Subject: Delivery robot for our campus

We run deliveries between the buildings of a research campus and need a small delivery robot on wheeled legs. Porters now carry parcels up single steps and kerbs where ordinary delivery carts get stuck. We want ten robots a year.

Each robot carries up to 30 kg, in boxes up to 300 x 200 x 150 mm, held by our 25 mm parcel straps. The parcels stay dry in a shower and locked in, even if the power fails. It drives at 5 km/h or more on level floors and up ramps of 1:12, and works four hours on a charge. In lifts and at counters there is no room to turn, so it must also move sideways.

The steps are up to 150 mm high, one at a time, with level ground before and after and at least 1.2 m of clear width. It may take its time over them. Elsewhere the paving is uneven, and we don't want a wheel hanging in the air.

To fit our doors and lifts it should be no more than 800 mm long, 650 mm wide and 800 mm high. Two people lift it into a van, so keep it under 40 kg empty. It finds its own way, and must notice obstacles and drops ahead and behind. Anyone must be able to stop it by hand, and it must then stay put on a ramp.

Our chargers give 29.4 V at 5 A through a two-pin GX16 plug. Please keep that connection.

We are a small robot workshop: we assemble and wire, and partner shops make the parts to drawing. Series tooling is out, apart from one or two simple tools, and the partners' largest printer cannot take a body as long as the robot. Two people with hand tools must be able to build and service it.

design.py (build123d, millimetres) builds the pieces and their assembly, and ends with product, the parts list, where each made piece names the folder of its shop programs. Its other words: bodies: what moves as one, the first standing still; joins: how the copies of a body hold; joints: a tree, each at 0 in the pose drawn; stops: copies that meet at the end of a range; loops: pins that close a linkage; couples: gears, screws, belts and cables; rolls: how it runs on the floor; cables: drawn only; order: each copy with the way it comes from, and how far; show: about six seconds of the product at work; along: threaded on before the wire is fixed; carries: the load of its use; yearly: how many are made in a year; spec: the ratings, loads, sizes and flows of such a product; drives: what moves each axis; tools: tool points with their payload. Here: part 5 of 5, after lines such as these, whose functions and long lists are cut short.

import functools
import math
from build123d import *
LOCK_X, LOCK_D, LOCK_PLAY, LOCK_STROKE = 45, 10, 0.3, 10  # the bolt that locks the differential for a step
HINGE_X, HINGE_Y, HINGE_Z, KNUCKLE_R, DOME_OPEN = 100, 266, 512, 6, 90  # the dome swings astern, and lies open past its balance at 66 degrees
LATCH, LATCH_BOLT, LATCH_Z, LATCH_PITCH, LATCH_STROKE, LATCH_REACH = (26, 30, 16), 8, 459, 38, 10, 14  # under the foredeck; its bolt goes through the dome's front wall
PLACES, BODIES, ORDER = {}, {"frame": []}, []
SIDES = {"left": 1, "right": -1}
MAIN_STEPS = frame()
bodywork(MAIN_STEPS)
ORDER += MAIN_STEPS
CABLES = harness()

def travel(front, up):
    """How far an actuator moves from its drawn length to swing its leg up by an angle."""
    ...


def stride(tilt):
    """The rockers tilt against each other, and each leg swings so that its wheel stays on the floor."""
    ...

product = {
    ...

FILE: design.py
    # Rails: pack 25.2 V (21 to 29.4), 40 A, from the battery to the fuse block (4 mm2).
    #   Drive bus 25.2 V, 40 A: 40 A fuse, contactor, bus block (4 mm2). From there a 20 A fuse to each wheel driver (2.5 mm2, set to draw 14 A at most), 15 A to the leg driver (1.5 mm2, 12 A),
    #   and 1 A to J2, by which the control board watches the bus, and so a welded contactor. J2 is the board's return too.
    #   Logic 25.2 V, 2.2 A: 3 A fuse, J1, stern trunk, main switch, and back to the board; on to the computer (J6, 0.8 A), the contactor's coil (J5, Q1), the latch (J4, Q3) and the lock (J10, Q4).
    #   5 V, 2 A: converter U1 on the board, for its controller, the sonars, the encoders and the lamps. USB 5 V, 1 A: the computer. Charge 29.4 V, 5 A: socket to the pack's charge port, whose diode keeps the pins dead.
    # Wheel motors (4.5 A rated, 18 A peak), with their brakes, Hall sensors and encoders: one 7 mm hybrid cable each to a channel of that side's driver, which has the brake output.
    # Actuators (3 A) and their potentiometers: one 5 mm cable each to a channel of the leg driver. Drivers: serial line from J9 to the leg driver, looped on to the right and the left wheel driver.
    # Rocker encoders: J7 and J8. The lock's position switch: J10; no leg lifts its wheel until it reads locked. Antenna: the computer.
    # Bow junction box: three sonars, both lamp boards (Q2), the latch, its lid contact and the foredeck's stop button by one trunk to J4; camera and both rangers by another to the computer. The robot does not drive with its dome open.
    # Stern junction box: two sonars, each on its own line, main switch and stop button by one trunk to J3, which has two pins fewer than J4; camera and both rangers by another to the computer.
    # Stop buttons: one contact of each lies in series with the contactor's coil, so wheels and legs lose their power and the brakes fall; the other tells the controller.
    "cables": CABLES,
    "order": ORDER,
    "show": [
        {"move": {"roll": 500}, "seconds": 1},
        *[{"move": stride(tilt), "seconds": 0.2, "steady": True} for tilt in (6, 12, 17, 12, 6, 0, -6, -12, -17, -12, -6, 0)],
        {"move": {"lock": LOCK_STROKE}, "seconds": 0.1},
        *[{"move": {f"{side} front lift": travel(True, up)}, "seconds": 0.35} for side in SIDES for up in (23, 0)],
        {"move": {"lock": 0, "latch": LATCH_STROKE}, "seconds": 0.1},
        {"move": {"dome": DOME_OPEN}, "seconds": 0.7},
        {"move": {"dome": 0}, "seconds": 0.7},
        {"move": {"latch": 0}, "seconds": 0.1},
        {"move": {"roll": 0}, "seconds": 1},
    ],
    "spec": {"grams": 30000, "volts": 25.2, "run_hours": 4},
}
